Universities and technical schools teach mobile robotics on real floors, between desks and chair legs. They need a ready-built, wheeled indoor teaching robot that finds its way by laser and camera, carries students' own equipment, and charges itself at an existing dock. Beginners will run it into furniture and toward stairs, so it must notice contact, edges and being picked up. Students need M3 fixing places, and a compartment that opens without tools. Teachers must be able to change the battery and wheels with hand tools.

The course software fixes these units:
- laser scanner, 97 x 70 x 55 mm, on four M2.5 legs: pairs 56 and 40 mm apart, 70 mm between the pairs
- stereo camera, 91 x 22.9 x 29.5 mm, with two M4 holes 75 mm apart
- single-board computer, 85 x 56 mm, with M2.5 holes at 58 x 49 mm

The dock has two pins 88 mm apart and gives 20 V at 1.25 A.

The maker assembles and tests electromechanical products. It has a general machine shop and regular suppliers for sheet metal, castings, plastics, rubber, springs, extrusions, circuit boards and finishing.

| Need | Target or limit |
|---|---|
| Volume | 2,000 a year |
| Payload on top | 9 kg, its middle 50 mm above the carrying surface |
| Mass without payload | at most 4.5 kg |
| Turning on the spot | within a 400 mm circle |
| Height | at most 400 mm |
| Speed on a level floor | at least 0.4 m/s |
| Start without lifting the front, empty or loaded | 0.9 m/s² |
| Supply | 14.4 V nominal, 15 W driving with everything on |
| Running time at 15 W | 1.7 h |
| Laser's clear view | at least 300° |
| Floor clearance | at least 4 mm |
| Stair edges | stops before it falls |
| Surroundings | dry rooms, hard floors and thin carpet |

The designer's answer:

**1. What the load does to a small robot**

With 9 kg aboard, a 4.0 kg robot becomes 13.0 kg. Starting at 0.9 m/s² takes 11.7 N, and rolling drag at 3 % adds 3.8 N. On 72 mm wheels that is 15.5 x 0.036 / 2 = 0.28 N m each. If the front is just lifting, each wheel carries 13.0 x 9.81 / 2 = 64 N. The harder question is tipping, because the load sits about 400 mm up.

**2. Two driven wheels and one caster in a round body**

The wheels stand 233 mm apart on the middle of a round base, so it turns within its own outline. The bumper's 176 mm radius gives a 352 mm circle. Four fixed wheels would also turn on the spot, but they scrub sideways and spoil the distance measured from wheel turns.

A second caster behind the axle would stop backward tipping. On an uneven floor, though, two casters can take the weight and leave each tyre with little more than its spring force, estimated at 8 N. At a friction of 0.7 both tyres then pull 11 N, short of 15.5 N. I keep one caster, 125 mm ahead of the axle, although the robot then tips back more easily. So the controller holds starts to 0.9 m/s² and reversing to 0.08 m/s, as a load could otherwise fall on someone. A push can tip it too, until the drawer's bottom meets the floor at about 3°. If tests show that this doesn't catch a loaded robot, it needs a skid at the rear. The stop key shorts the motors and can't brake gently, but from 0.08 m/s even a dead stop lifts the centre of mass by only 80² / (2 x 9,810) = 0.3 mm; with the figures of section 3, tipping over takes 11.4² / (2 x 110) = 0.59 mm empty, and more with the load held 40 mm ahead.

**3. Weight ahead of the axle**

Four steel blocks, 22 mm across and 46 mm long, weigh 0.54 kg together and lie on average 55 mm ahead of the axle. The estimated centre of mass is then 11.4 mm ahead and 110 mm high, so the caster stays down to 9.81 x 11.4 / 110 = 1.0 m/s². Without the blocks it would lift at about 0.43 m/s². Two of them also stand under the front posts and carry the payload. Aluminium columns do that job at the rear, where weight would hurt.

**4. Sensors under the payload**

With the scanner on top, its view would be complete, but there would be no room for a load. I put scanner and camera on a deck 146 mm up, and a payload plate above them on four 10 mm posts, 195 mm long. Seen from the scanner, the front posts hide 4.3° each, the rear posts 5.9° each and the camera's stem 9.7°. That leaves about 330°.

The plate is 3 mm acrylic. At 6 mm it would add 0.2 kg at the very top and bring the empty robot's limit down to about 0.87 m/s², under the target. Alone, the thin plate would sag too far, as the check shows. So an aluminium bar under it joins the front posts, and 5 mm spacers on the rear posts keep it level.

**5. Motor and gears**

Each wheel has a 12 V brushed motor rated at 9 mN m. Three spur stages give 54/15 x 48/12 x 53/12 = 63.6 to 1. At 80 % efficiency the wheel gets 0.45 N m against the 0.28 needed, and about 1.45 N m at the bridge's current limit. A ratio of 30 would be faster, but would ask 11.7 mN m of the motor.

The motor's 8,400 rpm free speed gives 0.50 m/s; I rate the robot at 0.46. A brass pinion drives acetal and nylon gears on 3 mm steel pins. The stainless axle runs in a bronze bush, and 6 mm squares join it to the last gear and the hub.

**6. The gearbox is the suspension arm**

With fixed wheels, a strip that lifts the belly would leave the tyres hanging. Here each gearbox swings about a pivot 80 mm ahead of the axle and lets its wheel drop 30 mm. In normal driving the arm rests on a moulded stop, which takes up to 64 x 80 / 94 = 54 N. A peg on the arm meets the lower stop, and trips a switch when the wheel drops.

The gearbox halves are glass-filled nylon, since they set the gear centres. The hood and cradle that trap the pivot are ABS.

**7. Touch, edges and obstacles**

One bumper covers the front half and gives 4 mm. Loops round posts centre it and stop it, and its two switches change over at 2.4 mm. Seven infrared sensors look out through its dark window, and six more watch the floor: four ahead of the axle, and two behind it, beside the drawer.

The front floor sensors lie 145 mm ahead of the axle, and the trailing caster touches down at 118. That leaves 27 mm to stop in, so the controller holds the robot to 0.31 m/s while they guard it.

**8. A low battery and a separate tower**

The battery's base is 9.5 mm above the floor, over a belly with 4.5 mm of clearance. The rear of the base is a cargo drawer. The tower sits on a faceplate that locks to the base with a 4.5° twist and a thumbscrew, so it unlocks without tools, but its two leads must be unplugged before it comes off. The faceplate has holes for M3 screws on a 12 mm grid. The deck is both the interface board and the shell's lid.

The payload goes down through posts, deck, blocks or columns, shell and faceplate to ribs under the outer cover. These stand over the wheel hoods and the drawer's bay.

**How each family is made**

- Covers, chassis, shell, hoods and cradles: injection-moulded ABS, mostly 2 to 3 mm thick. At 2,000 a year, moulds suit large shells with many bosses. They ask for draft, 0.6° on many deep walls and mostly 1° or more elsewhere, and rounded inside corners.
- Faceplate, keys and lenses: moulded polycarbonate.
- Gearbox halves, gears, hubs and caster: moulded nylon and acetal. Tyres: compression-moulded rubber, stretched over a ridge on the rim.
- Axles, bushes, posts, plate spacers, columns, ballast and caster stem: turned from bar. Pinions: hobbed.
- Payload bar: extruded flat bar, sawn, drilled and tapped.
- Payload plate, key panel, fan plate, camera bracket and strip springs: laser cut, and bent where needed, so a changed outline needs no new tool.
- Coil springs: wound from steel wire. Circuit boards: FR4, etched and fitted with their parts.
- Bought: motors, 26 Wh battery, computer, fan, scanner, camera, display, sensors, switches, gear pins, caster bushes and fasteners.

**Cables**

- Leads to the deck have loops, so they are plugged in with the deck held 120 mm up.
- The battery's lead lets it come out 50 mm before it is unplugged.
- The camera's lead runs down behind its stem, in a shadow the laser already has.

**Order of assembly**

1. Fit caster bushes, floor sensors, contacts, speaker, bump switches and strip springs to the chassis.
2. Build each gearbox, add its wheel, close it between cradle and hood on the bench, hook the spring, and screw the module down.
3. Fit main and adapter boards and plug in the harnesses, the bumper's with the bumper lying ahead of the base.
4. Add outer cover, keys, bumper, buffer springs and retainer.
5. Add battery and bottom cover from below, slide in the drawer from behind, and push the caster in from below.
6. Join shell, ballast, columns and faceplate, twist them on, and put in the thumbscrew.
7. Fit computer and fan, then the deck with scanner and camera, then posts, payload bar, spacers and plate.

For service, the battery is under the bottom cover. A hanging wheel slides off after one screw. A gearbox or the main board needs tower, bottom cover, bumper and outer cover off.

**Check against the brief**

| Target | Verdict |
|---|---|
| 2,000 a year | Met by the processes chosen |
| 9 kg payload | Met by the payload bar, with the load over it. Not shown for the ABS ribs and hoods below, whose creep under a lasting 88 N has to be worked out. On the bare plate, as a point load on a 150 mm strip between the front posts, 88 N would give 22 MPa and about 20 mm of sag, and acrylic creeps. So an aluminium bar, 30 x 5 mm, runs under the plate from one front post to the other. At its middle, 88 N gives 88 x 228 / 4 / 125 = 40 MPa and about 1 mm of sag. Even tripled at a thread's edge, that is 120 MPa, against a yield of about 240. It weighs 0.1 kg, and lying 40 mm ahead of the axle, it doesn't help the robot tip. Away from the bar the plate is still weak, so a heavy load mustn't stand there |
| 4.5 kg | Met: 4.0 kg |
| 400 mm circle | Met: 352 mm |
| 400 mm height | Met: 351 mm |
| 0.4 m/s | Met at 0.46 m/s with the edge guard off; missed with it on, at 0.31. To keep it on at 0.4, the front floor sensors have to look at least 25 x (0.4 / 0.31)² = 42 mm ahead of the caster. The bumper's retainer is in the way there, so slimmer ones have to ride in the bumper. Which sensor fits there, and clears the leaf spring and the chassis's nose when the bumper moves in by 4 mm, has to be worked out; then the stop from 0.4 is to be tested. Loaded speed to be tested |
| 0.9 m/s² | To be tested, as the margin is only about a tenth: 1.0 empty by calculation, 0.99 with the load 40 mm ahead of the axle. Missed with it centred over the axle, where the front lifts at 0.1. So the payload bar has six M3 threads in a row at 40 mm, and the load has to be screwed to them by its middle |
| 14.4 V, 15 W | Voltage met. Power probably missed with the load: scanner, camera, computer and fan take 11.4 W, the infrared sensors 13 x 0.02 x 3.3 = 0.9 W, and the motor shafts 3.8 x 0.4 / 0.8 = 1.9 W at 0.4 m/s. That leaves 0.8 W for boards and all losses, and converters at 90 % alone lose over 1 W. The sensors have to be pulsed, and the buyer asked about the rest |
| 1.7 h | To be tested: 26 Wh / 15 W = 1.7 h, but that takes all the charge of a new battery and leaves no margin. So the pack needs 2.5 Ah cells of the same size, 4 x 3.6 x 2.5 = 36 Wh, which the model doesn't have yet |
| 300° view | Met: about 330° |
| 4 mm clearance | Drawn at 4.5 mm. The tolerances of tyre, arm stop and bottom cover share the 0.5 mm to spare and have to be added up. To be tested loaded, as the tyres give a little; if it falls short, the belly must rise |
| Stair edges | To be tested both ways. In reverse, sensors ahead of the axle would see an edge too late, so two more sit beside the drawer and behind the wheel hoods. They lie 57 mm behind the axle, and from 0.08 m/s the robot stops in 80² / (2 x 900) = 4 mm. Forward, I estimate 14 mm to stop, or 25 loaded, against 27 mm. A further delay of 2 / 310 s = 6 ms would use up the difference, so a loaded robot needs a lower speed limit until the slimmer sensors are in. Just after reversing, the caster points forward and leaves only 13, so the controller keeps to 0.15 m/s until it swings round: 25 x (0.15 / 0.31)² = 6 mm |
| Noticing contact and being picked up | Contact: met for hits from ahead, to be tested near the bumper's ends. No switch covers the base's rear or the tower. For these the controller also stops when the floor tracker lags behind the set speed, as a robot blocked in reverse shows 0 against 0.08 m/s, or when the main board's inertial unit senses a tilt, as 4.0 x 9.81 x 11.4 / 349 = 1.3 N against the plate already lifts the empty robot's front. Both are to be tested. Picking up: the wheel-drop switches sense it, to be tested |
| Dry rooms, hard floors, thin carpet | To be tested on carpet. The gearbox joint has no seal but its fit, and the caster has none |
| Given units and dock | Met: mountings match, contacts are 88 mm apart. Finding the dock unaided is to be tested |
| M3 fixings, compartment, hand-tool service | Met, except in the drawer. The M3 holes in reach are those ahead of the shell, in the payload bar and in the drawer's floor; the shell covers the rest. A screw head or nut under the drawer leaves only 4.5 - 2.4 = 2.1 mm above the floor, so its holes must get threaded inserts |

The twist lock is a trade-off too. Alone, it gives way at an estimated 2.5 N m, which is about 19 N at the plate's edge, and the base could drop when someone lifts the robot by its tower. So an M3 thumbscrew goes through one of the faceplate's holes into an insert in the outer cover. With the screw left out, the robot mustn't be turned or lifted by its tower.

The model that follows doesn't have the slimmer front floor sensors, the 36 Wh battery or the drawer's threaded inserts yet, and they hold up release.

design.py (build123d, millimetres) builds the pieces and their assembly, and ends with product, the parts list, where each made piece names the folder of its shop programs. Its other words: bodies: what moves as one, the first standing still; joins: how the copies of a body hold; joints: a tree, each at 0 in the pose drawn; stops: copies that meet at the end of a range; couples: gears, screws, belts and cables; followers: pushed along until they touch; rolls: how it runs on the floor; springs: their two ends; cables: drawn only; order: each copy with the way it comes from, and how far; show: about six seconds of the product at work; along: threaded on before the wire is fixed; bends: pressed aside as the other moves; carries: the load of its use; yearly: how many are made in a year; spec: the ratings, loads, sizes and flows of such a product; drives: what moves each axis; tools: tool points with their payload. Part 1 of 4:

FILE: design.py
"""Standard: a two-wheeled teaching robot with a sensor tower.

The front is -y and the robot's left is +x. Bearings are degrees from the front toward the left.
Covers are built about the robot's upright axis at their height above the floor. Pieces of a drive
are built about the wheel's axle, with X along the arm and Z outboard.
"""
from math import acos, asin, atan2, cos, degrees, hypot, pi, radians, sin, tan

from build123d import *


# ---- Mouldings
WALL = 2.5
DRAFT = 1.0
DEEP_DRAFT = 0.6
SHUT_OFF = 3  # the lean of edges along which the mould's halves shut on each other
CORNER, RIB_ROOT = WALL / 2, 0.6  # inside radii; a hidden outside corner has one wall more
GATE_D, GATE_DEPTH = 8, 0.8  # a flat beside a gate, or a pocket over it, that keeps its stub off the next piece
PILOT, CLEAR = 2.3, 3.2  # for 2.9 tapping screws
SMALL_PILOT, SMALL_CLEAR = 1.7, 2.4  # for 2.2 tapping screws
PLAY = 0.3
EDGE = 0.3  # chamfers and lead-ins


def both(*spots):
    """Each spot and its image on the robot's right."""
    return [(side * x, y) for x, y in spots for side in (1, -1)]


# ---- Base, outside
SILL = 25  # seam between the underside and the sides
REAR_R, REAR_DRAFT = 164.5, 2
BELLY = [(0, 4.5), (100, 4.5), (145, 12), (REAR_R, 22)]  # radius and height of the underside
BELLY_LIP, BELLY_WALL = (162.3, 21.7), 3
CHANNEL, CHANNEL_Y = (18, 1.5), (-145, -97)  # width and depth of the ways that lead the dock's pins to the contacts
CROWN_R, CROWN_Z, CROWN_ROUND = 182, 90, 38  # the shoulder that bumper and cover share
COVER_FRONT = 1  # where the cover's skirts begin
SKIRT_LIP = 0.5  # how far their front ends turn in at the foot
COVER_Z, COVER_R, COVER_WALL = 86, 147.3, WALL
LEDGE_Z, LEDGE_R, RIM_R = 76, 158, 151
HATCH, HATCH_Z, HATCH_ROUND = 124, 76.5, 8  # bearing, top and corners of the drawer's opening

# ---- Bumper
BUMPER_R, BUMPER_DRAFT, BUMPER_WALL, BUMPER_ROOF = 176, 3, 2.6, 2.4
BUMPER_END, BUMPER_FLANK, BUMPER_BLEND = -6, 7.6, 40
LIP_R, LIP_Z = 152, 82
BEAM_Z = 80.2
BUMPER_TRAVEL = 4
BUMPER_GATE = (0, -174.2)  # under its foot
WINDOW_Z, WINDOW_END, WINDOW_ROUNDS, WINDOW_T, WINDOW_GAP = (44.5, 72.5), -47, (17, 10), 1.5, 0.1
TURRET_Y, TURRET_D, TURRET_Z, TURRET_COLLAR = -154, 19, (83.5, 93.5, 95), 89
TURRET_WAY = (8.4, 5.2)  # passes the receiver's three-way PH plug
RETAINER_Z, RETAINER_W = 22, 15
RETAINER_R, RETAINER_AT, RETAINER_BOSS = 170.5, (-57, -41, -8, 8, 41, 57), 10
LOOP_R, LOOP_AT, LOOP_POST, LOOP_PAD = 157, (-52, -25, 25, 52), 6, 9
EYE_R, EYE_Z, EYE_H, EYE_AT = 167.3, 53.5, 11, (-65, -34, -14, 5.5, 20, 38, 65)  # obstacle sensors
LOOKOUTS = sorted((*EYE_AT, 0))  # with the dock's front receiver, which looks straight ahead
BUFFER_X, BUFFER_Y, BUFFER_Z, BUFFER_D, BUFFER_WIRE = 78, (-152, -130), 31.2, 7, 0.6
LEAF_T, LEAF_R, LEAF_Z, LEAF_TAB_Z = 0.4, 1.6, (30, 38), 44
LEAF_PATH = [(-60, -160.2), (-53, -164.2), (-20, -160.3), (20, -160.3), (53, -164.2), (60, -160.2)]
LEAF_TAB, LEAF_SCREWS = (30, -148.5), both((11, -152.5))
BUMP_R, BUMP_AT, BUMP_FACING, BUMP_Z = 155.5, 45, 38, 44
SWITCH_HOLES, SWITCH_T = [(-4.75, 0), (4.75, 0)], 6.4  # subminiature microswitch, SS pattern with the long lever
LEVER_PIVOT, LEVER_FACE, LEVER_TIP = (-7.5, -6.3), 8.9, 19.5  # the lever lies flat where the switch changes over
LEVER_RANGE = (-11, 4.2)  # degrees pressed in from there: free, and down on the case
BUMP_LEVER, BUMP_TOUCH = -6, 15.5  # it changes over at 2.4 mm and has room for 4; the loops stop the bumper's rib at 3.6, from any side
DROP_LEVER, DROP_TOUCH = 2.3, 17  # free while the robot drives; the arm's peg presses it 1 past in the last 2 mm of the wheel's drop

# ---- Faceplate and keys
FACE_Z, FACE_R, FACE_RIM = 94, 136, 146.5
GRID, GRID_HOLE, GRID_R = 12, 3.5, 130  # for M3 screws
SCOOP_Y, SCOOP_R = -153, (21, 32)
WELL_Y, WELL, WELL_FLARE = -71, (104, 48), 6.5
THUMB_AT, GRIP_AT, SLIT_AT, SEAM_AT = (-51, 51), (8.5, 9.7, 10.9, 12.1, 13.3, 14.5), (-13, -10.5, 10.5, 13), (-115, 115)
HOOK_R, HOOK_AT, HOOK_TWIST = 120, (-155, -62, 62, 155), 4.5
HOOK_SLOT, HOOK_END = (HOOK_R - 1.4, HOOK_R + 1.8), 1.55  # radii of the slot, and degrees that it runs on past the hook
TONGUE_W, TONGUE_GAP, TONGUE_TIP = 1.8, 1.6, (-3.6, -2.95)  # each gives 0.35 at 7 N and 1.7 % strain: 2.5 N m turns the tower free once the thumbscrew is out
FACE_RIBS_X, FACE_RIBS_Y = (-114, -90, 90, 114), (-30, 78)
PASS_Y, PASS = 114, (40, 22)  # cable way through cover, faceplate and shell
MIDDLE_PAD, PAD_D = (GRID / 2, GRID / 2), 12  # the cover's gate lies on it
LOCK = (4 * GRID, -9 * GRID)  # the grid's hole that the thumbscrew goes through
FACE_GATE, SHELL_GATE = (-GRID / 2, -GRID / 2), (-GRID / 2, 1.5 * GRID)
PANEL_T, KEY_TOP, KEY_TRAVEL = 1.5, 88.5, 0.3
KEY_SPARE = 0.4  # free over and under each key's flange, for the tolerances of board, towers and cover
KEY_D, RING_D, SIDE_KEY_D, SIDE_KEYS = 32, 36, 12, both((36, WELL_Y))
KEYS = [(0, WELL_Y), *SIDE_KEYS]
KEY_FLANGES = {"centre": (KEY_D + 2.4, COVER_Z - 1.5 - KEY_SPARE), "side": (SIDE_KEY_D + 3, COVER_Z - KEY_SPARE)}  # across and top

# ---- Chassis
FLOOR = SILL + PLAY
FLOOR_TOP = FLOOR + WALL
FLOOR_R, NOSE_R = 160, 163.8  # the nose stops the bumper's two front bosses
FENCE_R, FENCE_Z, FENCES = 157, 42, ((-59, -34), (-25, 25), (34, 59))
SCREEN_R, SCREEN_Z, SCREENS = 156.3, 58, ((-95, -84), (84, 95))  # behind the gaps between bumper and cover
COVER_SCREWS, COVER_SEAT = both((60, -122), (45, 34), (124, 58)), 80
BELLY_SCREWS = both((98, -114), (50, -28), (128, 78))
TOWER_GRIP = 9
BATTERY, BATTERY_Y, BATTERY_Z = (134, 44, 23), -68, 9.5
BATTERY_LEAD, BATTERY_PLUG, PLUG_DEPTH = (12, -52), (11.8, 7.7, 10.5), 4  # three-way VH housing
CLIFF_R, CLIFF_AT, CLIFF = 150, (-112.5, -67, -15.3, 15.3, 67, 112.5), (28, 10)  # the first and last guard it in reverse
CONTACT_X, CONTACT_W, CONTACT_T, CONTACT_R, CONTACT_SCREW = 44, 10, 0.4, 1, -100.5
CONTACT_PATH = [(-95, FLOOR - CONTACT_T / 2), (-106.5, FLOOR - CONTACT_T / 2), (-110, 8.6), (-123, 10.6), (-126.5, 15.8), (-132, 15.8)]
CHARGE_WAY, CHARGE_PLUG = (28, -99), (10, 8)  # passes the two-way XH plug of the contacts' harness
TRACKER, TRACKER_SCREW, TRACKER_WAY = (78, -107), (78, -119), (12, 7)  # passes its four-way PH plug
SPEAKER, SPEAKER_D = (0, 22), 28
PCB = 1.6
MAIN, MAIN_Y, MAIN_Z, MAIN_SCREWS = (124, 106), -52, 64, both((57.5, -100), (57.5, -4))
MAIN_SOCKETS = {  # on the board's edge: x, y and the bearing that the mouth faces
    "bumper": (-6, -105, 0), "turret": (14, -105, 0), "charge": (62, -88, 90), "tracker": (62, -76, 90),
    "battery": (12, 1, 180), "adapter": (-4, 1, 180), "speaker": (-18, 1, 180),
    **{f"{hand} {name}": (side * x, y, side * turn) for hand, side in (("left", 1), ("right", -1)) for name, (x, y, turn) in {
        "front cliff": (26, -105, 0), "bump": (36, -105, 0), "side cliff": (46, -105, 0), "drop": (62, -17, 90), "motor": (42, 1, 180), "rear cliff": (30, 1, 180)}.items()},
}
KEY_FOOT = MAIN_Z + PCB + 5
ADAPTER, ADAPTER_Y, ADAPTER_Z, ADAPTER_SCREWS = (72, 40), 78, 71, both((31, 63), (31, 93))
ADAPTER_SOCKETS = {"base": (-4, 58, 0), "usb": (-12, 98, 180), "deck": (13, 98, 180)}

# ---- Cargo drawer
DRAWER_X, DRAWER_Y, DRAWER_Z = 112, 50, 62
DRAWER_CORNER = (DRAWER_X, 116)  # where its sides meet its face
RUNNER, BAY_END, BAY_WALL = (4, 2.5), 110, WALL
BAY_Z, RUNNER_Z = DRAWER_Z + 1 + BAY_WALL, SILL - RUNNER[1] - 0.1
CATCH_X, CATCH_SCREW, CATCH_Z, CATCH_W, CATCH_T, CATCH_R = 75, 80, 69.2, 8, 0.4, 1.6
CATCH_PATH = [(85, CATCH_Z + CATCH_T / 2), (63, CATCH_Z + CATCH_T / 2), (54.3, 60), (50.4, 64.1)]

# ---- Drives
WHEEL_D, WHEEL_W, TRACK = 72, 15, 233
AXLE_Z = WHEEL_D / 2
LUGS, TREAD, RIM_D, SPOKES, STRETCH = 24, 2, 62, 6, 1.3  # the tyre's bore is 2 % under the rim
HUB_CORNER = 1  # between rim and web
RIDGE = (2.4, 1.2)  # width and height of the rim's ridge, which holds the tyre against side scrub
ARM_X, ARM_TILT, ARM_HALF, ARM_WALL = 94, 17, 12.5, 2  # the gearbox's joint face and size
ARM_CORNER = ARM_WALL / 2
STAGES = [(0.8, 54, 15), (0.6, 48, 12), (0.5, 53, 12)]  # module, wheel, pinion, from the axle on: 63.6 to 1
SHIFT, THINNING, GEAR_HUBS = 0.35, 0.06, (7.2, 7.4, 4.7)  # radius of each wheel's hub
SHAFTS = [sum(m * (wheel + pinion) / 2 for m, wheel, pinion in STAGES[:k]) for k in range(4)]
SECOND_U, FIRST_U, MOTOR_U = SHAFTS[1:]
AXLE_END_R, MOTOR_END_R = 25.6, 15
PIVOT, TRUNNION_D, TRUNNION_END, TRUNNION_STEP = (-80, 30), 8, 18.5, 14.4
DROP = 30
SWING = degrees(atan2(AXLE_Z - PIVOT[1], -PIVOT[0]) + asin((DROP - AXLE_Z + PIVOT[1]) / hypot(PIVOT[0], AXLE_Z - PIVOT[1])))
EARS, EAR_D, EAR_T = [(14, 61), (-28.5, 19), (-76.5, 59.3)], 7, 3  # the first is the upper stop
SPRING_EYE, SPRING_END, SPRING_D, SPRING_WIRE, SPRING_LUG = (-76, 75), 2.5, 7, 0.9, (6.4, 2.5)
SPRING_L = SPRING_END - SPRING_EYE[0] - SPRING_LUG[0] / 2
PEG, PEG_D, PEG_END = (-66, 63), 6, 26  # lower stop
PIN_D, PIN_L, PIN_FOOT = 3, 22, (-11, -8)
GEAR_SEAT, PIN_SEAT = 2.97, 2.92  # press seats in the gearbox's filled nylon and in the caster's plain nylon
SECOND_Z, FIRST_Z, OUTPUT_Z, PINION_Z = (-7.7, 0.3, 4.9), (0, 5.7, 9.7), (-7.5, -0.5), (5.2, 10.2)
AXLE_D, SQUARE, JOURNAL_D, COLLAR_D = 8, 6, 4, 11  # the squares bear on gear and hub with 27 MPa at the peak torque
AXLE_STEPS = (-11, -7.6, -1.2, -0.2, 19.2, 25.4)  # tip, gear seat, collar, journal, hub seat, end
AXLE_RUN, JOURNAL_RUN, AXLE_TAP = AXLE_D - 0.04, JOURNAL_D - 0.04, (2.5, 8, 11)  # running sizes; tap drill, thread and drilled depth
BUSH_D, BUSH_L, BUSH_SEAT, BUSH_FLANGE = 11, 18, 8, (14, 1)
WHEEL_MIDDLE = TRACK / 2 - ARM_X
WHEEL_IN, WHEEL_OUT = WHEEL_MIDDLE - WHEEL_W / 2, WHEEL_MIDDLE + WHEEL_W / 2
MOTOR_D, MOTOR_L, MOTOR_BOSS, MOTOR_SHAFT, MOTOR_HOLES = 24.4, 30.8, 8, 2, [(0, 8.5), (0, -8.5)]  # 370 can
ENCODER_Z, ENCODER_TAB, ENCODER_TURN = ARM_HALF + MOTOR_L, (17, 23), 140
# The hood is wide enough for the hanging wheel to slide off its axle and come out below
HOOD_X, HOOD_Y, HOOD_Z, HOOD_WALL = (79.3, 108.7, 135.5), (-89, -39.5, 38.5), 76, WALL
HOOD_SCREWS = {(74, 22): (5, 0), (140.8, 10): (-5, 0), (95, -94.3): (0, 5)}  # through the chassis; each with the way to the wall
MODULE_SCREWS = {(140.8, 24): (-5, 0), (105.5, -94.3): (0, 5)}  # close the module on the bench
DOWELS, DOWEL_D, DOWEL_PLAY = {(84.5, -94.3): (0, 5), (74, 32): (5, 0)}, 3, 0.15  # on the hood: they line up cradle and chassis, with less play than the arm's pivot has
CRADLE_Z, CRADLE_FLANGE = 16, 4
DROP_SWITCH_X, DROP_TILT = 73, 45  # the lever lies square to the peg's way

# ---- Caster
CASTER_Y, TRAIL, ROLLER_D, ROLLER_W, ROLLER_END = -125, 7, 24, 20, 18
FORK, FORK_Z, FORK_EARS = (26, 31), 29, 31.6
STEM_D, STEM_STEPS, STEM_COLLAR = 5, (28.2, 36, 37.5, 59.2, 62.5), 9  # foot, collar, journal, groove, top
STEM_RUN, STEM_GROOVE, STEM_LEAD = STEM_D - 0.04, (3.7, 0.8), 0.6
# Two oil-filled bushes 21.5 over their flanges: a side force of a tenth of the load swings the caster
SWIVEL_D, SWIVEL_L, SWIVEL_FLANGE = 8, 6, (11, 1)
DOME_D, DOME_Z, SWIVEL_TOP = 50, STEM_STEPS[2] + SWIVEL_FLANGE[1], 58
GRIP_RING, GRIP_WIRE = 5.4, 0.6  # a pull by hand closes it into its groove, and the caster comes out below

# ---- Shell and tower
DECK_Z = 146
DECK_UNDER = DECK_Z - PCB
SHELL_R, SHELL_Z, SHELL_WALL, SHELL_DRAFT = 134.5, 146.5, 2, 0.9
SHELL_FLOOR = FACE_Z + 3
NOTCH = [(59, -40.5, 32), (67, -93, 22)]
HORN_ROUND = 10
CARD_SLOT, REAR_ARCH = (10, 41, 104), (44, 126)  # middle, width and top; width and top
RIM_GAPS, RIM_GAP = (-139, -119, 119, 139), (14, 7)
SHELL_RIBS = (-165, -100, -60, 60, 108, 165)
SHELL_SCREWS = both((84, -48), (60, 96))  # on the faceplate's grid
POSTS, POST_D, POST_L, STUD_L = both((114, -30.5), (90.5, 76)), 10, 195, 10
# The ballast lies ahead of the axle, so that the robot stays on its caster when it starts at 0.9 m/s2
BALLAST_D, BALLAST_FACE, BALLAST_Z, BALLASTS = 22, 20, FACE_Z + 4.4, [*POSTS[:2], *both((87, -79))]
BALLAST_L = DECK_UNDER - BALLAST_Z
COLUMN_D, COLUMNS = 12, POSTS[2:]  # under the rear posts
SEATS = [*BALLASTS, *COLUMNS]
BAR_W, BAR_T = 30, 5  # under the plate, from one front post to the other
PLATE_R, PLATE_FRONT, PLATE_T, PLATE_Z = 135, -115, 3, DECK_Z + POST_L + BAR_T
LOAD_Y = -40
LOAD_SCREWS = [(x, LOAD_Y) for x in range(-60, 61, 2 * GRID)]  # M3 threads in the bar, which hold the load by its middle
M4_CLEAR = 4.5
STUD_RELIEF, POST_BEVEL = (3, 1.6), 0.6
M4_TAP = (3.3, 12, 15)  # tap drill, thread and drilled depth
DECK_SCREW, PILLAR_L, DECK_SLOT = (0, 24), 45, (44, 120)
DISPLAY_Y, DISPLAY = -18, (34.5, 23)
DECK_KEYS = both((26, -12), (26, -22.5))
STATUS_LEDS, USER_LEDS = [(10 * k, 10) for k in range(-2, 3)], both((11.5, -2))
DECK_SOCKETS = {"supply": (45, 100), "ribbon": (-70, -14.5), "usb": (12, 72), "camera": (32, 75), "fan": (56, 26), "outlet": (-45, 105)}
PI, PI_Z, PI_PITCH = (90.5, 10), 101, (58, 49)  # middle of the Raspberry Pi's hole pattern
PI_HOLES = [(PI[0] + i * PI_PITCH[0] / 2, PI[1] + j * PI_PITCH[1] / 2) for j in (-1, 1) for i in (-1, 1)]
SPACER_L, FAN, FAN_PITCH, FAN_PLATE_T, FAN_HOLE = 16, (91, 13), 32, 1.5, 35
FAN_PLATE_Z = PI_Z + PCB + SPACER_L
FAN_SCREWS = [(FAN[0] + i * FAN_PITCH / 2, FAN[1] + j * FAN_PITCH / 2) for j in (-1, 1) for i in (-1, 1)]
LIDAR_Y, LIDAR_D, LIDAR_Z, LIDAR_MOTOR = 40, 70, (25.5, 30.5, 55), 45
LIDAR_LEGS = [(-28, -28), (-28, 28), (42, -20), (42, 20)]  # RPLIDAR A1 pattern, M2.5
BELT_Z, BELT_D, BELT_R = 33.5, 1.6, (35, 8.8)
OPTICS = [(-14, 5.5), (13, 11)]  # laser and lens: place along the baseline, diameter
LIDAR_BEARING = (25, 37, 7)
CAMERA, CAMERA_Y, CAMERA_Z, CAMERA_HOLES = (91, 22.9, 29.5), 62, 234, 75  # OAK-D: two M4 holes 75 apart
CAMERA_SOCKET = 12.5  # behind the glass
BRACKET_T, BRACKET_R, BRACKET_STEM, BRACKET_BASE, BRACKET_BAR = 3, 3, 12.5, (24, 157, 164), 16
BRACKET_FOOT, BRACKET_SCREWS = (57, 15), [(-23, 94.5), (0, 94.5), (23, 94.5)]
BRACKET_BACK, TIE_Z = CAMERA_Y + CAMERA[1], 168
DECK_HOLES = {4.3: [*POSTS, DECK_SCREW, *BRACKET_SCREWS], 2.7: [(x, y + LIDAR_Y) for x, y in LIDAR_LEGS]}
BRACKET_PATH = [(87, DECK_Z + 1.5), (115.5, DECK_Z + 1.5), (115.5, 210), (BRACKET_BACK + 1.5, 210), (BRACKET_BACK + 1.5, CAMERA_Z + BRACKET_BAR / 2)]

CUT, COMMON = Mode.SUBTRACT, Mode.INTERSECT


# ======== Places, sketches and features that the pieces share

def polar(r, bearing, z=0):
    """A place at that radius and bearing, with its -Y pointing outward."""
    return Rot(0, 0, bearing) * Pos(0, -r, z)


def ring(r, bearings, z=0):
    return [polar(r, bearing, z) for bearing in bearings]


def on_arm(y, z):
    """A spot of the side view, in the left arm's coordinates."""
    c, s = cos(radians(ARM_TILT)), sin(radians(ARM_TILT))
    return -y * c + (z - AXLE_Z) * s, -y * s - (z - AXLE_Z) * c


def arm_spot(u):
    """The side view's y and z of a shaft on the arm."""
    return -u * cos(radians(ARM_TILT)), AXLE_Z + u * sin(radians(ARM_TILT))


def dropped(spot):
    """Where a spot of the arm lies in the side view when the wheel hangs."""
    return (Vector(spot) - Vector(PIVOT)).rotate(Axis.Z, -SWING) + Vector(PIVOT)


def outline(*corners):
    """A closed outline through (x, y) corners; a third number rounds that corner."""
    with BuildSketch() as sketch:
        with BuildLine():
            Polyline([corner[:2] for corner in corners], close=True)
        make_face()
        for x, y, radius in (corner for corner in corners if len(corner) == 3):
            fillet(sketch.vertices().sort_by_distance((x, y))[0], radius)
    return sketch.sketch


def stadium(length, width):
    with BuildSketch() as sketch:
        SlotOverall(length, width)
    return sketch.sketch


def curved_slot(r, first, last, width):
    with BuildSketch() as sketch:
        SlotArc(Edge.make_circle(r, start_angle=first - 90, end_angle=last - 90), width)
    return sketch.sketch


def link(a, ra, b, rb):
    """Two circles and the tangents between them."""
    a, b = Vector(a), Vector(b)
    along, lean = (b - a).normalized(), degrees(acos((ra - rb) / (b - a).length))
    left, right = along.rotate(Axis.Z, lean), along.rotate(Axis.Z, -lean)
    with BuildSketch() as sketch:
        with BuildLine():
            ThreePointArc(a + left * ra, a - along * ra, a + right * ra)
            Line(a + right * ra, b + right * rb)
            ThreePointArc(b + right * rb, b + along * rb, b + left * rb)
            Line(b + left * rb, a + left * ra)
        make_face()
    return sketch.sketch


def bent(path, t, r):
    """The edge view of a strip t thick along a middle line, bent to the inside radius r."""
    points = [Vector(p) for p in path]
    ways = [(b - a).normalized() for a, b in zip(points, points[1:])]
    sides = []
    for side in (1, -1):
        row = []
        for point, a, b in zip(points, [ways[0], *ways], [*ways, ways[-1]]):
            corner = point + (a + b).rotate(Axis.Z, 90) * (side * t / 2 / (1 + a.dot(b)))
            turn = a.cross(b).Z * side
            row.append((corner.X, corner.Y, r if turn > 0 else r + t) if abs(turn) > 1e-6 else (corner.X, corner.Y))
        sides += row[::side]
    return outline(*sides)


def teeth(module, count, shift, start):
    """An involute gear of 20 degrees, with a tooth at the angle start."""
    pitch, pressure = module * count / 2, radians(20)
    base, tip, root = pitch * cos(pressure), pitch + module * (1 + shift), pitch - module * (1.25 - shift)
    foot = max(base, root)

    def flank(r, middle, side):
        roll = acos(min(base / r, 1))
        half = (module * (pi / 2 + 2 * shift * tan(pressure)) - THINNING) / 2 / pitch + tan(pressure) - pressure - tan(roll) + roll
        return Vector(r, 0).rotate(Axis.Z, middle + side * degrees(half))

    edges, step = [], 360 / count
    for middle in (start + k * step for k in range(count)):
        up, down = ([flank(r, middle, side) for r in (foot, (foot + tip) / 2, tip)] for side in (-1, 1))
        edges += [Edge.make_three_point_arc(*up), Edge.make_line(up[2], down[2]), Edge.make_three_point_arc(*down[::-1])]
        gap = [down[0], flank(foot, middle + step, -1)]
        if root < base:
            gap[1:1] = [flank(root, middle, 1), flank(root, middle + step, -1)]
        edges += [Edge.make_line(a, b) for a, b in zip(gap, gap[1:])]
    return Face(Wire(edges))


def lean(height, draft=DRAFT):
    return abs(height) * tan(radians(draft))


def level(shape, z):
    """The face of a shape that lies at the height z."""
    return shape.faces().filter_by(Plane.XY).sort_by(lambda face: abs(face.center().Z - z))[0]


def blended(solid, z, radius):
    return solid.fillet(radius, level(solid, z).edges()) if radius else solid


class Drafted(BasePartObject):
    """A sketch extruded from z0 to z1, up or down, that narrows by the draft as it goes; blend rounds its edges at z1."""

    def __init__(self, sketch, z0, z1, draft=DRAFT, mode=Mode.ADD, blend=0):
        way = Vector(0, 0, z1 - z0)
        solid = Solid.extrude(sketch.face().moved(Pos(0, 0, z0)), way)
        if draft:
            solid = solid.draft([face for face in solid.faces() if abs(face.normal_at().Z) < 0.5], Plane((0, 0, z0), z_dir=way), draft)
        super().__init__(blended(solid, z1, blend), mode=mode)


class Rib(Drafted):
    """A block, rib or pocket, w by l at z0, with corners of radius r."""

    def __init__(self, w, l, z0, z1, r=0, draft=DRAFT, mode=Mode.ADD, blend=0):
        face = Face.make_rect(w, l)
        super().__init__(face.fillet_2d(r, face.vertices()) if r else face, z0, z1, draft, mode, blend)


class Boss(BasePartObject):
    """A round boss or cored hole, d across at z0, that narrows toward z1."""

    def __init__(self, d, z0, z1, draft=DRAFT, mode=Mode.ADD, blend=0):
        plane, height = Plane((0, 0, z0), (1, 0, 0), (0, 0, z1 - z0)), abs(z1 - z0)
        solid = Solid.make_cone(d / 2, d / 2 - lean(height, draft), height, plane) if draft else Solid.make_cylinder(d / 2, height, plane)
        super().__init__(blended(solid, z1, blend), mode=mode)


class Rod(Boss):
    """A plain cylinder or hole."""

    def __init__(self, d, z0, z1, mode=Mode.ADD):
        super().__init__(d, z0, z1, 0, mode)


class LeadIn(Boss):
    """The chamfer at the mouth of a hole that runs up (1) or down (-1) from z."""

    def __init__(self, d, z, way):
        super().__init__(d + 2 * EDGE, z, z + way * 2 * EDGE, 45, CUT)


class Block(BasePartObject):
    """A plain box between the given x, y and z."""

    def __init__(self, x, y, z, mode=Mode.ADD):
        super().__init__(Solid.make_box(*(abs(b - a) for a, b in (x, y, z)), Plane((min(x), min(y), min(z)))), mode=mode)


class Turned(BasePartObject):
    """A section of (radius, z) corners revolved about Z, all round or between two bearings."""

    def __init__(self, *corners, between=(90, 450), mode=Mode.ADD):
        face = Rot(0, 0, between[0] - 90) * (Plane.XZ * outline(*corners).face())
        super().__init__(Solid.revolve(face, between[1] - between[0], Axis.Z), mode=mode)


class Across(BasePartObject):
    """A side view (y, z) extruded from x0 to x1."""

    def __init__(self, sketch, x0, x1, mode=Mode.ADD):
        super().__init__(Solid.extrude(Plane.YZ.offset(x0) * sketch.face(), (x1 - x0, 0, 0)), mode=mode)


ALONG_X, ALONG_Y, FLIP = Rot(0, 90, 0), Rot(-90, 0, 0), Rot(180, 0, 0)


# ======== The skin: each form is the solid under a cover's outer face, or that far inside it

def crown(inset, mode):
    return Turned((0, 0), (CROWN_R - inset, 0), (CROWN_R - inset, CROWN_Z - inset, CROWN_ROUND - inset), (0, CROWN_Z - inset), mode=mode)


def belly(inset, top, mode=Mode.ADD):
    (_, flat), (r1, _), (r2, z2), (r3, z3) = BELLY
    return Turned((0, flat + inset), (r1, flat + inset, 80), (r2 - inset / 3, z2 + inset, 30), (r3 - inset, z3 + inset * 0.6), (r3 - inset, top), (0, top), mode=mode)


def behind(y, mode=Mode.PRIVATE):
    """All that lies behind a seam at y, which leans back by the draft."""
    return Across(outline((y - lean(SILL), 0), (200, 0), (200, 100), (y + lean(100 - SILL), 100)), -200, 200, mode)


def bumper_plan(inset):
    slope = tan(radians(BUMPER_FLANK))
    front, back = -200, 20
    with BuildSketch() as plan:
        Circle(BUMPER_R)
        add(outline(*[(side * (REAR_R + (BUMPER_END - y) * slope), y) for side, y in ((1, front), (1, back), (-1, back), (-1, front))]), mode=COMMON)
        fillet([v for v in plan.vertices() if v.Y < BUMPER_END], BUMPER_BLEND)
        if inset:
            offset(amount=-inset)
    return plan.sketch


def bumper_form(inset, roof=None, end=BUMPER_END):
    with BuildPart() as form:
        Drafted(bumper_plan(inset), SILL, CROWN_Z + 2, BUMPER_DRAFT)
        crown(inset if roof is None else roof, COMMON)
        Across(outline((end + lean(SILL), 0), (50, 0), (50, 100), (end - lean(100 - SILL), 100)), -200, 200, CUT)
    return form.part


def window_outline(gap):
    (low, high), (r_low, r_high) = WINDOW_Z, WINDOW_ROUNDS
    return outline((-200, low + gap), (WINDOW_END - gap, low + gap, r_low - gap), (WINDOW_END - gap, high - gap, r_high - gap), (-200, high - gap))


def window_form(gap=0):
    """The dark band round the bumper, and its recess."""
    with BuildPart() as form:
        Drafted(bumper_plan(0 if gap else -1), SILL, CROWN_Z, BUMPER_DRAFT)
        Drafted(bumper_plan(WINDOW_T), SILL, CROWN_Z, BUMPER_DRAFT, CUT)
        Across(window_outline(gap), -200, 200, COMMON)
    return form.part


def table_plan(inset):
    with BuildSketch() as plan:
        Circle(COVER_R - inset)
        with Locations((0, SCOOP_Y)):
            Circle(17 - lean(COVER_Z - LEDGE_Z) + inset, mode=CUT)
        fillet([v for v in plan.vertices() if v.Y < 0 and abs(v.X) > 1], 2 if inset else RIB_ROOT)
    return plan.sketch


def cover_form(inset):
    ledge, top, blend = LEDGE_Z - inset, COVER_Z - inset, CORNER + inset
    with BuildPart() as form:
        # skirt and shoulder
        Boss(2 * (REAR_R - inset), FLOOR, CROWN_Z + 2, REAR_DRAFT)
        crown(inset, COMMON)
        Boss(2 * (RIM_R + inset) + 0.5, CROWN_Z + 2, ledge, mode=CUT, blend=blend)
        behind(COVER_FRONT + inset, COMMON)
        if inset:
            shoulder = [edge for edge in form.edges() if edge.bounding_box().min.Z > top - WALL]
            ends = form.faces().sort_by(Axis.Y)[0].edges().filter_by_position(Axis.Z, FLOOR + 1, CROWN_Z)
            fillet(shoulder + [edge for edge in ends if edge not in shoulder], CORNER)
        with BuildPart() as table:  # under the faceplate
            Rod(2 * (COVER_R + CORNER) + 1, ledge - 1, ledge)
            Drafted(table_plan(inset), ledge, top, blend=CORNER if inset else 0)
            fillet(level(table.part, ledge).inner_wires()[0].edges(), blend)
        if inset:
            Boss(2 * (REAR_R - COVER_WALL - SKIRT_LIP), FLOOR, ledge, SHUT_OFF)
        else:
            Rod(2 * LEDGE_R, LEDGE_Z - COVER_WALL, LEDGE_Z)
    return form.part


def hatch_form(gap=0):
    """The drawer's opening in the cover's skirt."""
    top, width = HATCH_Z - gap, 30
    with BuildPart() as form:
        Turned((FLOOR_R - 3, 0), (200, 0), (200, top), (FLOOR_R - 3, top), between=(HATCH + 6, 354 - HATCH))
        for side in (1, -1):
            jamb = outline((side * (gap - lean(SILL)), 0), (side * width, 0), (side * width, top), (side * (gap + lean(top - SILL)), top, HATCH_ROUND - gap))
            extrude(polar(FLOOR_R - 6, side * HATCH) * (Plane.XZ * jamb), amount=30, dir=(polar(1, side * HATCH).position))
    return form.part


def well_form(inset, mode):
    foot = COVER_Z + PANEL_T + PLAY
    flare = degrees(atan2(WELL_FLARE, FACE_Z - foot))
    grow = 2 * (WELL_FLARE + inset * 1.3 + lean(1, flare))
    with Locations((0, WELL_Y)):
        return Drafted(stadium(WELL[0] + grow, WELL[1] + grow), FACE_Z + 1, foot, flare, mode)


def face_form(inset):
    foot, lip, top = COVER_Z - inset, COVER_Z + 1 - inset / 2, FACE_Z - inset
    rim, scoop = FACE_RIM - inset, (SCOOP_R[0] + inset * 1.1, SCOOP_R[1] + inset * 0.3)
    with BuildPart() as form:
        Turned((0, foot), (rim, foot), (rim, lip), (FACE_R - inset * 0.3, top, 3), (0, top))
        with Locations(ring(FACE_R, THUMB_AT)):
            Rib(28 - 2 * inset, 17 - 2 * inset, COVER_Z, top - 0.5, r=3 - inset / 2, draft=6, blend=inset * 0.4)
        with Locations((0, SCOOP_Y)):
            Turned((0, foot), (scoop[0], foot), (scoop[0], lip), (scoop[1], top), (scoop[1], FACE_Z + 1), (0, FACE_Z + 1), mode=CUT)
        well_form(inset, CUT)
        if inset:
            fillet(level(form.part, top).inner_wires()[0].edges(), inset / 2)
    return form.part


def shell_plan(inset):
    (x0, y0, r0), (x1, y1, r1) = NOTCH
    with BuildSketch() as plan:
        Circle(SHELL_R)
        add(outline((-150, y1), (-x1, y1, r1), (-x0, y0, r0), (x0, y0, r0), (x1, y1, r1), (150, y1), (150, -150), (-150, -150)), mode=CUT)
        fillet([v for v in plan.vertices() if hypot(v.X, v.Y) > SHELL_R - 1 and v.Y < y0], HORN_ROUND)
        if inset:
            offset(amount=-inset)
    return plan.sketch


def hood_plan(grow):
    (x0, x1, x2), (y0, y1, y2), r = HOOD_X, HOOD_Y, 2 + grow
    return outline((x0 - grow, y0 - grow, r), (x1 + grow, y0 - grow, r), (x1 + grow, y1 - grow, 6 - grow), (x2 + grow, y1 - grow, r), (x2 + grow, y2 + grow, r), (x0 - grow, y2 + grow, r))


# ======== Base

def bay_form(inset, end=BAY_END):
    front, blend = DRAWER_Y - PLAY - BAY_WALL + inset, CORNER + BAY_WALL - inset
    with BuildPart() as form:
        with Locations((0, front + 100)):
            Rib(2 * (DRAWER_X + PLAY + BAY_WALL - inset), 200, FLOOR, BAY_Z - inset, r=blend + 1, draft=DEEP_DRAFT, blend=blend)
        Across(outline((end, FLOOR), (300, FLOOR), (300, BAY_Z), (end - lean(BAY_Z - FLOOR, SHUT_OFF), BAY_Z)), -200, 200, CUT)
    return form.part


def bump_seats():
    return [polar(BUMP_R, side * BUMP_AT) * Rot(0, 0, side * (BUMP_FACING - BUMP_AT)) for side in (1, -1)]


def bump_screws():
    return [place * Pos(spot) for place in bump_seats() for spot in SWITCH_HOLES]


def lever_turn(angle):
    return Pos(LEVER_PIVOT) * Rot(0, 0, angle) * Pos(-Vector(LEVER_PIVOT))


def on_lever(angle, x, radius):
    """The middle of a round of that radius which touches a switch's lever at x."""
    return (lever_turn(angle) * Pos(x, -LEVER_FACE - radius)).position


def chassis_wells(grow):
    """The battery's well and the caster's dome."""
    with BuildPart() as wells:
        with Locations((0, BATTERY_Y)):
            Rib(BATTERY[0] + 0.8 + 2 * grow, BATTERY[1] + 0.8 + 2 * grow, FLOOR, BATTERY_Z + BATTERY[2] + grow, r=2 + grow, blend=CORNER + grow)
        with Locations((0, CASTER_Y)):
            Boss(DOME_D + 2 * grow, FLOOR, DOME_Z + grow, blend=CORNER + grow)
    return wells.part


def chassis_rooms(grow=0):
    """What the chassis's underside hollows out: battery well, caster dome and towers."""
    with BuildPart() as rooms:
        add(chassis_wells(grow))
        for spots, top in ((COVER_SCREWS, COVER_SEAT), (MAIN_SCREWS, MAIN_Z)):
            with Locations(spots):
                Boss(5.4 + grow, FLOOR, top - TOWER_GRIP + grow / 2, DEEP_DRAFT)
        for spots, top in ((LEAF_SCREWS, LEAF_TAB_Z), (bump_screws(), BUMP_Z)):
            with Locations(spots):
                Boss(2.6 + grow / 2, FLOOR, top - TOWER_GRIP + grow / 2, DEEP_DRAFT)
    return rooms.part


def buffer_ways(start):
    """Half of each buffer spring's pocket, from start to the spring's axis. The lower half is the way in."""
    flare = 2 * lean(start - BUFFER_Z, SHUT_OFF)
    with BuildPart() as ways:
        with Locations(both((BUFFER_X, BUFFER_Y[1] - 10))):
            Rib(BUFFER_D + 0.8 + flare, 20 + flare, start, BUFFER_Z, draft=SHUT_OFF)
    return ways.part


def dowel_holes(side, top, foot):
    """A hole and a slot for a hood's dowels."""
    (x0, y0), (x1, y1), d = *DOWELS, DOWEL_D + DOWEL_PLAY
    with BuildPart() as holes:
        for spot, plan in (((side * x0, y0), Face(Wire.make_circle(d / 2))), ((side * x1, y1), Rot(0, 0, 90) * stadium(d + 0.8, d))):
            with Locations(spot):
                Drafted(plan, top, foot, 0)
                Drafted(offset(plan, EDGE, mode=Mode.PRIVATE), top, top - EDGE, 45)
    return holes.part


def make_chassis():
    under_screws = [*BELLY_SCREWS, *both((CONTACT_X, CONTACT_SCREW)), TRACKER_SCREW]
    with BuildPart() as chassis:
        # floor, with the nose that the retainer runs under
        Rod(2 * FLOOR_R, FLOOR, FLOOR_TOP)
        Turned((FENCE_R, FLOOR), (NOSE_R, FLOOR), (NOSE_R, FLOOR_TOP), (FENCE_R, FLOOR_TOP), between=(-64, 64))
        for first, last in FENCES:
            Drafted(curved_slot(FENCE_R + WALL / 2, first, last, WALL), FLOOR_TOP, FENCE_Z)
        for first, last in SCREENS:
            Drafted(curved_slot(SCREEN_R, first, last, WALL), FLOOR_TOP, SCREEN_Z)
        fillet([edge for wire in level(chassis.part, FLOOR_TOP).inner_wires() for edge in wire.edges()], RIB_ROOT)
        # battery well, caster dome, drawer bay
        add(chassis_wells(WALL))
        add(bay_form(0))
        feet = [wire for wire in level(chassis.part, FLOOR_TOP).inner_wires() if wire.center(CenterOf.MASS).length < FENCE_R - 10]
        fillet([edge for wire in feet for edge in wire.edges() if edge.center().Y < BAY_END - 1], CORNER)
        with Locations((0, CASTER_Y)):
            Boss(SWIVEL_D + 2 * WALL, DOME_Z, SWIVEL_TOP)
            with PolarLocations(13, 4, 45):
                Rib(16, 1.5, DOME_Z + 1, DOME_Z + 10)
        # towers for the cover and the main board, bosses for all else
        for spots, top in ((COVER_SCREWS, COVER_SEAT), (MAIN_SCREWS, MAIN_Z)):
            with Locations(spots):
                Boss(8.6, FLOOR_TOP, top, DEEP_DRAFT)
        with Locations(under_screws):
            Boss(6.5, FLOOR_TOP, FLOOR_TOP + 8)
        with Locations(LEAF_SCREWS):
            Boss(5.4, FLOOR_TOP, LEAF_TAB_Z)
        with Locations(bump_screws()):
            Boss(5.4, FLOOR_TOP, BUMP_Z)
        with Locations(ADAPTER_SCREWS):
            Boss(6.5, BAY_Z, ADAPTER_Z)
        with Locations(both((CATCH_X, CATCH_SCREW))):
            Boss(6.5, BAY_Z, CATCH_Z)
        with Locations((0, WELL_Y + 12)):  # prop under the keys
            Rib(30, 2.4, BATTERY_Z + BATTERY[2] + WALL, MAIN_Z, draft=DEEP_DRAFT)
        # stiffening ribs, seats of the buffer springs, speaker seat
        with Locations(both((22, 3))):
            Rib(1.6, 94, FLOOR_TOP, FLOOR_TOP + 6)
        with Locations((0, -16), (0, -37), (0, 41)):
            Rib(140, 1.6, FLOOR_TOP, FLOOR_TOP + 6)
        with Locations(both((64, 3))):
            Rib(1.6, 94, FLOOR_TOP, FLOOR_TOP + 6)
        with Locations(both((BUFFER_X, BUFFER_Y[1] - 3.5))):
            Rib(BUFFER_D + 4.6, 11, FLOOR_TOP, BUFFER_Z + 5)
        for start, tip in ((FLOOR, 1.1 - BUFFER_D / 2), (BUFFER_Z + 6, BUFFER_D / 2 - 1.1)):
            add(buffer_ways(start), mode=CUT)
            with Locations(both((BUFFER_X, BUFFER_Y[1] - 0.75))):  # tongue that the spring sits on
                Rib(1.6, 3.5, BUFFER_Z, BUFFER_Z + tip, draft=8)
        with Locations(SPEAKER):
            Boss(SPEAKER_D + 3.6, FLOOR_TOP, FLOOR_TOP + 3)
            Rod(SPEAKER_D + 0.2, FLOOR_TOP, FLOOR_TOP + 3, CUT)
            Rod(SPEAKER_D - 5, FLOOR, FLOOR_TOP, CUT)
        add(chassis_rooms(), mode=CUT)
        add(bay_form(BAY_WALL, 200), mode=CUT)
        # openings
        Drafted(hood_plan(HOOD_WALL + PLAY), FLOOR, FLOOR_TOP, 0, CUT)
        Drafted(mirror(hood_plan(HOOD_WALL + PLAY), Plane.YZ, mode=Mode.PRIVATE), FLOOR, FLOOR_TOP, 0, CUT)
        with Locations(both((ARM_X, PIVOT[0]))):
            Rib(2 * TRUNNION_END + 1, 13, FLOOR, FLOOR_TOP, r=1, draft=0, mode=CUT)
        with Locations(ring(CLIFF_R, CLIFF_AT)):
            Rib(CLIFF[0] - 3.8, CLIFF[1] - 1.8, FLOOR, FLOOR_TOP, draft=0, mode=CUT)
        with Locations(both((CATCH_X, DRAWER_Y + 6))):
            Rib(CATCH_W + 2, 12, BAY_Z - BAY_WALL - CORNER, BAY_Z, r=1, draft=0, mode=CUT)
        with Locations(BATTERY_LEAD):
            Rib(BATTERY_PLUG[0] + 3, BATTERY_PLUG[1] + 3, BATTERY_Z + BATTERY[2] - CORNER, BATTERY_Z + BATTERY[2] + WALL, r=1.5, draft=0, mode=CUT)
        for spot, way in ((TRACKER, TRACKER_WAY), (CHARGE_WAY, CHARGE_PLUG)):
            with Locations(spot):
                Rib(*way, FLOOR, FLOOR_TOP, r=1, draft=0, mode=CUT)
        with Locations((0, CASTER_Y)):  # seats of the swivel's bushes
            Boss(STEM_D + 1.8, DOME_Z, SWIVEL_TOP, mode=CUT)
            for mouth, way in ((DOME_Z, 1), (SWIVEL_TOP, -1)):
                Rod(SWIVEL_D - 0.06, mouth, mouth + way * (SWIVEL_L - 0.5), CUT)
                LeadIn(SWIVEL_D - 0.06, mouth, way)
        # screw holes
        with Locations(*COVER_SCREWS, *MAIN_SCREWS, *under_screws, *ADAPTER_SCREWS, *both((CATCH_X, CATCH_SCREW))):
            Rod(PILOT, FLOOR, COVER_SEAT, CUT)
        with Locations(*LEAF_SCREWS, *bump_screws()):
            Rod(SMALL_PILOT, FLOOR_TOP, BUMP_Z, CUT)
        with Locations(both(*HOOD_SCREWS)):
            Rod(CLEAR, FLOOR, FLOOR_TOP, CUT)
        with Locations(both(*MODULE_SCREWS)):  # room for their heads
            Rod(7, FLOOR, FLOOR_TOP, CUT)
        for side in (1, -1):
            add(dowel_holes(side, FLOOR_TOP, FLOOR), mode=CUT)
    return chassis.part


def cover_cups(grow=0):
    """The sunk seats in the cover's top, for its screws and the keys."""
    with BuildPart() as cups:
        with Locations(COVER_SCREWS):
            Boss(7.4 + 2 * grow, COVER_Z, COVER_SEAT + COVER_WALL - grow)
        with Locations(SIDE_KEYS):
            Boss(SIDE_KEY_D + 4 + 2 * grow, COVER_Z, COVER_Z - 1.5 - KEY_TRAVEL - 2 * KEY_SPARE - grow)
        with Locations((0, WELL_Y)):
            Boss(RING_D + 7.4 + 2 * grow, COVER_Z, COVER_Z - 1.5 - grow)
    return cups.part

def cover_slot(inner, outer, first, last):
    under = COVER_Z - COVER_WALL
    Turned((inner, under), (outer, under), (outer, COVER_Z), (inner, COVER_Z), between=(first, last), mode=CUT)


def make_outer_cover():
    under = COVER_Z - COVER_WALL
    with BuildPart() as cover:
        add(cover_form(0))
        add(cover_form(COVER_WALL), mode=CUT)
        add(hatch_form(), mode=CUT)
        # posts that retain the bumper
        with Locations(ring(LOOP_R, LOOP_AT)):
            Rod(LOOP_PAD, LEDGE_Z - COVER_WALL, LEDGE_Z)
            Boss(LOOP_POST, LEDGE_Z, LEDGE_Z + 5, 3)
        # ribs that pass the payload to the wheel hoods and the drawer's bay, and a pad under the faceplate's middle
        with Locations(both((POSTS[0][0], -3), (86, -3))):
            Rib(1.8, 66, under, HOOD_Z)
        with Locations(both((DRAWER_X - 13, POSTS[2][1]))):
            Rib(30, 1.8, under, BAY_Z, draft=DEEP_DRAFT)
        with Locations((0, 12), (0, -24), (0, 54)):
            Rib(140, 1.5, under, under - 4)
        with Locations(MIDDLE_PAD):
            Boss(PAD_D, COVER_Z, FACE_Z - WALL)
            Boss(PAD_D - 2 * COVER_WALL, under, FACE_Z - WALL - COVER_WALL, mode=CUT)
        with Locations(LOCK):  # seat of the thumbscrew's insert
            Boss(8, COVER_Z, FACE_Z - WALL)
            Rod(4, FACE_Z - WALL - 6, FACE_Z - WALL, CUT)
        # screw seats and key guides
        add(cover_cups(COVER_WALL))
        with Locations(SIDE_KEYS):
            Boss(7.4, under, under - 9)
        add(cover_cups(), mode=CUT)
        with Locations(COVER_SCREWS):
            Rod(CLEAR, COVER_SEAT, COVER_Z, CUT)
        with Locations(SIDE_KEYS):
            Rod(4.2, under - 9, COVER_Z, CUT)
        with Locations((0, WELL_Y)):
            Rod(RING_D + 2.9, under - 2, COVER_Z, CUT)
        # keyholes of the twist lock; each has a nib on a tongue, which gives way to the hook's leg
        back = HOOK_SLOT[0] - TONGUE_W
        for bearing in HOOK_AT:
            with Locations(polar(HOOK_R + 2, bearing - HOOK_TWIST)):
                Rib(7.6, 7.6, under, COVER_Z, draft=0, mode=CUT)
            cover_slot(*HOOK_SLOT, bearing - HOOK_TWIST, bearing + HOOK_END)
            with Locations(polar(HOOK_R - 2.65, bearing - 2.05)):
                Rod(4, under, COVER_Z)
            cover_slot(back - TONGUE_GAP, back, bearing + TONGUE_TIP[0], bearing + HOOK_END)
            cover_slot(back - TONGUE_GAP, HOOK_R, bearing + TONGUE_TIP[0], bearing + TONGUE_TIP[1])
        with Locations((0, PASS_Y)):
            Rib(*PASS, under, COVER_Z, r=6, draft=0, mode=CUT)
        with Locations((0, TURRET_Y - 3)):  # way for the dock receiver's lead
            Rib(10, 20, LEDGE_Z - COVER_WALL, LEDGE_Z, r=3, draft=0, mode=CUT)
    return cover.part


def drawer_cutout(mode=Mode.ADD):
    """The drawer's place in the bottom cover."""
    with Locations((0, DRAWER_Y + 70)):
        return Rib(2 * (DRAWER_X + PLAY), 140 + 2 * PLAY, SILL, 0, draft=DEEP_DRAFT, mode=mode)


def runner_way():
    """The room in the bottom cover that the drawer's runners slide in."""
    flare = 2 * lean(FLOOR - RUNNER_Z, SHUT_OFF)
    with BuildPart() as way:
        with Locations((0, DRAWER_Y + 70)):
            Rib(2 * (DRAWER_X + RUNNER[0] + PLAY) + flare, 140 + flare, FLOOR, RUNNER_Z, draft=SHUT_OFF)
    return way.part


def rim_step():
    """The side view of the room over the bottom cover's low front rim."""
    low = BELLY_LIP[1]
    return outline((-200, low), (0, low), (lean(FLOOR - low, SHUT_OFF), FLOOR), (-200, FLOOR))


def belly_cups(grow=0):
    with BuildPart() as cups:
        with Locations(BELLY_SCREWS):
            Boss(7.4 + 2 * grow, 0, FLOOR - 2 + grow)
    return cups.part


def make_bottom_cover():
    with BuildPart() as cover:
        belly(0, SILL)
        belly(BELLY_WALL, SILL, CUT)
        with BuildPart():
            # screw towers, ledges for the drawer, ribs under the battery
            add(belly_cups(2))
            with Locations(both((DRAWER_X + 1.2, DRAWER_Y + 32))):
                Rib(2.6, 68, 5, RUNNER_Z, draft=DEEP_DRAFT)
            with Locations(both((20, BATTERY_Y), (55, BATTERY_Y))):
                Rib(1.5, BATTERY[1], 5, BATTERY_Z)
            with Locations((0, BATTERY_Y + BATTERY[1] / 2 + 1.2), (0, BATTERY_Y - BATTERY[1] / 2 - 1.2)):
                Rib(BATTERY[0] - 10, 1.6, 5, BATTERY_Z + 5)
            with Locations(both((CONTACT_X, CONTACT_PATH[-1][0] + 2))):  # stops for the contacts' tips
                Rib(CONTACT_W, 1.8, 5, CONTACT_PATH[-1][1] - CONTACT_T / 2)
            with Locations(SPEAKER):  # sound duct
                Boss(SPEAKER_D + 4.4, 5, FLOOR, DEEP_DRAFT)
                Boss(SPEAKER_D + 1.4, FLOOR, 5, DEEP_DRAFT, CUT)
            belly(1, FLOOR, COMMON)
        add(belly_cups(), mode=CUT)
        with BuildPart(mode=CUT):  # channels
            with Locations(both((CONTACT_X, sum(CHANNEL_Y) / 2))):
                Rib(CHANNEL[0] + 2 * lean(10, 25), CHANNEL_Y[1] - CHANNEL_Y[0] + 2 * lean(10, 25), 0, 18, draft=25)
            belly(CHANNEL[1], SILL, CUT)
        # the front rim passes under the bumper's retainer
        Turned((FENCE_R, BELLY_LIP[1]), BELLY_LIP, (BELLY_LIP[0], 0), (180, 0), (180, FLOOR), (FENCE_R, FLOOR), between=(-90, 90), mode=CUT)
        for side in (1, -1):
            Across(rim_step(), side * FENCE_R, side * 180, CUT)
        drawer_cutout(CUT)
        add(runner_way(), mode=CUT)
        # openings for wheels, caster, sensors, contacts and the speaker
        with Locations(both(((HOOD_X[0] + HOOD_X[2]) / 2, -5))):
            Rib(HOOD_X[2] - HOOD_X[0], 88, 0, CRADLE_Z, r=6, draft=0, mode=CUT)
        with Locations((0, CASTER_Y)):
            Rod(DOME_D - 1, 0, SILL, CUT)
        with Locations(ring(CLIFF_R + 9.5, CLIFF_AT)):
            Rib(CLIFF[0] + 1, 30, 0, SILL, r=4, draft=0, mode=CUT)
        with Locations(both((CONTACT_X, -117.5))):
            Rib(CONTACT_W + 2, 21, 0, SILL, r=1, draft=0, mode=CUT)
        with Locations(TRACKER):
            Rib(15, 15, 0, SILL, r=2, draft=0, mode=CUT)
        with Locations(SPEAKER):
            with GridLocations(7.5, 0, 3, 1):
                Rib(5.5, 19, 0, 8, r=2, draft=0, mode=CUT)
        with Locations(BELLY_SCREWS):
            Rod(CLEAR, 0, FLOOR, CUT)
    return cover.part


def drawer_room(inset):
    """The drawer's outer form, or that far inside its walls; its bottom is half as thick again."""
    with BuildPart() as room:
        with Locations((0, DRAWER_Y + 70)):
            Rib(2 * (DRAWER_X - inset), 140 - 2 * inset, HATCH_Z, 0, r=5, draft=DEEP_DRAFT)
        Boss(2 * (REAR_R - lean(HATCH_Z - SILL, REAR_DRAFT) - inset * 0.8), HATCH_Z, 0, DEEP_DRAFT, COMMON)
        belly(1.5 * inset, HATCH_Z, COMMON)
        fillet([room.edges().sort_by_distance((x, y, DRAWER_Z))[0] for x, y in both(DRAWER_CORNER)], 5)
        walls = room.faces().filter_by(lambda face: abs(face.normal_at().Z) < 0.1)
        fillet([edge for edge in walls.edges() if edge.center().Z < SILL], CORNER)
    return room.part


def make_drawer():
    with BuildPart() as drawer:
        # curved face, which fills the hatch
        Boss(2 * REAR_R, SILL, HATCH_Z, REAR_DRAFT)
        Boss(2 * (REAR_R - lean(HATCH_Z - SILL, REAR_DRAFT) - 1.6), HATCH_Z, SILL, DEEP_DRAFT, CUT)
        add(hatch_form(PLAY), mode=COMMON)
        for side in (1, -1):
            Block((side * (DRAWER_X + RUNNER[0]), side * 200), (0, 200), (SILL, FLOOR), CUT)
        with BuildPart():  # tub
            with Locations((0, DRAWER_Y + 70)):
                Rib(2 * DRAWER_X, 140, SILL, DRAWER_Z, r=7, draft=DEEP_DRAFT)
            Boss(2 * REAR_R, SILL, HATCH_Z, REAR_DRAFT, COMMON)
        fillet([drawer.edges().sort_by_distance((x, y, DRAWER_Z - 15))[0] for x, y in both(DRAWER_CORNER)], RIB_ROOT)
        with BuildPart():  # bottom
            with Locations((0, DRAWER_Y + 70)):
                Rib(2 * DRAWER_X, 140, SILL, 0, r=7, draft=DEEP_DRAFT)
            Block((-DRAWER_X - RUNNER[0], DRAWER_X + RUNNER[0]), (DRAWER_Y + 8, 200), (SILL - RUNNER[1], SILL))  # runners
            belly(0, SILL, COMMON)
        add(drawer_room(2), mode=CUT)
        # finger slot and the grid of fixing holes
        with Locations((0, 134)):
            Drafted(stadium(60, 14), 0, SILL, 0, CUT)
        with Locations([(x, y) for x in range(-72, 73, GRID) for y in range(60, 97, GRID) if hypot(x, y) < 97]):
            Rod(GRID_HOLE, 0, SILL, CUT)
    return drawer.part


def hook_windows():
    """The openings over the hooks' feet."""
    with BuildPart() as windows:
        with Locations(ring(HOOK_R + 4.1, HOOK_AT)):
            Rib(8.2, 6.6, FACE_Z + 1, COVER_Z - COVER_WALL - 0.1, draft=SHUT_OFF)
    return windows.part


def grid_spots():
    """The faceplate's holes: all of the grid that is clear of well, scoop, hooks and cable way."""
    hooks = [place.position for place in ring(HOOK_R + 2, HOOK_AT)]
    steps = range(-10 * GRID, 10 * GRID + 1, GRID)
    straight = (WELL[0] - WELL[1]) / 2
    return [(x, y) for x in steps for y in steps
            if hypot(x, y) < GRID_R and hypot(x, y - SCOOP_Y) > SCOOP_R[1] + 5
            and hypot(max(abs(x) - straight, 0), y - WELL_Y) > WELL[1] / 2 + WELL_FLARE + 5
            and (abs(x) > PASS[0] / 2 + 3 or abs(y - PASS_Y) > PASS[1] / 2 + 3)
            and all(hypot(x - hook.X, y - hook.Y) > 8.5 for hook in hooks)]


def make_faceplate():
    under = FACE_Z - WALL
    with BuildPart() as plate:
        add(face_form(0))
        add(face_form(WALL), mode=CUT)
        with BuildPart():  # ribs
            for x in FACE_RIBS_X:
                with Locations((x, 0 if abs(x) > 100 else 24)):
                    Rib(1.4, 84 if abs(x) > 100 else 132, under, COVER_Z)
            for y in FACE_RIBS_Y:
                with Locations((0, y)):
                    Rib(2 * (FACE_R ** 2 - y ** 2) ** 0.5 - 8, 1.4, under, COVER_Z)
        # hooks of the twist lock
        with Locations(ring(HOOK_R + 2, HOOK_AT)):
            Rib(6.2, 6.2, under, COVER_Z - COVER_WALL - 2.3)
        add(hook_windows(), mode=CUT)
        # pockets for the gate stubs of cover and shell
        for spot, face, way in ((MIDDLE_PAD, under, 1), (SHELL_GATE, FACE_Z, -1)):
            with Locations(spot):
                Boss(GATE_D, face, face + way * GATE_DEPTH, 30, CUT)
        # grip ribs beside the thumb tabs, a seam across each side of the rim, slits beside the scoop
        slope = degrees(atan2(FACE_Z - COVER_Z - 1, FACE_RIM - FACE_R))
        grips = [tab + side * step for tab in THUMB_AT for side in (1, -1) for step in GRIP_AT]
        on_rim = Pos(0, -(FACE_R + FACE_RIM) / 2, (FACE_Z + COVER_Z + 1) / 2) * Rot(slope, 0, 0)
        with Locations([Rot(0, 0, bearing) * on_rim for bearing in grips]):
            Rib(1.6, 8.5, -0.3, 0.4, draft=35)
        with Locations([Rot(0, 0, bearing) * on_rim for bearing in SEAM_AT]):
            Rib(1.2, 18, 0.5, -0.4, draft=20, mode=CUT)
        with Locations(ring(FACE_RIM - 4.5, SLIT_AT)):
            Rib(1.4, 4, COVER_Z, FACE_Z, draft=0, mode=CUT)
        with Locations((0, PASS_Y)):
            Rib(*PASS, under, FACE_Z, r=6, draft=0, mode=CUT)
        with Locations(grid_spots()):
            Rod(GRID_HOLE, under, FACE_Z, CUT)
    return plate.part


def make_key_panel():
    with BuildPart() as panel:
        with BuildSketch():
            SlotOverall(WELL[0] + 10, WELL[1] + 6)
            Circle(RING_D / 2 + 0.2, mode=CUT)
            with Locations([(x, 0) for x, _ in SIDE_KEYS]):
                Circle(SIDE_KEY_D / 2 + 0.25, mode=CUT)
        extrude(amount=PANEL_T)
    return panel.part
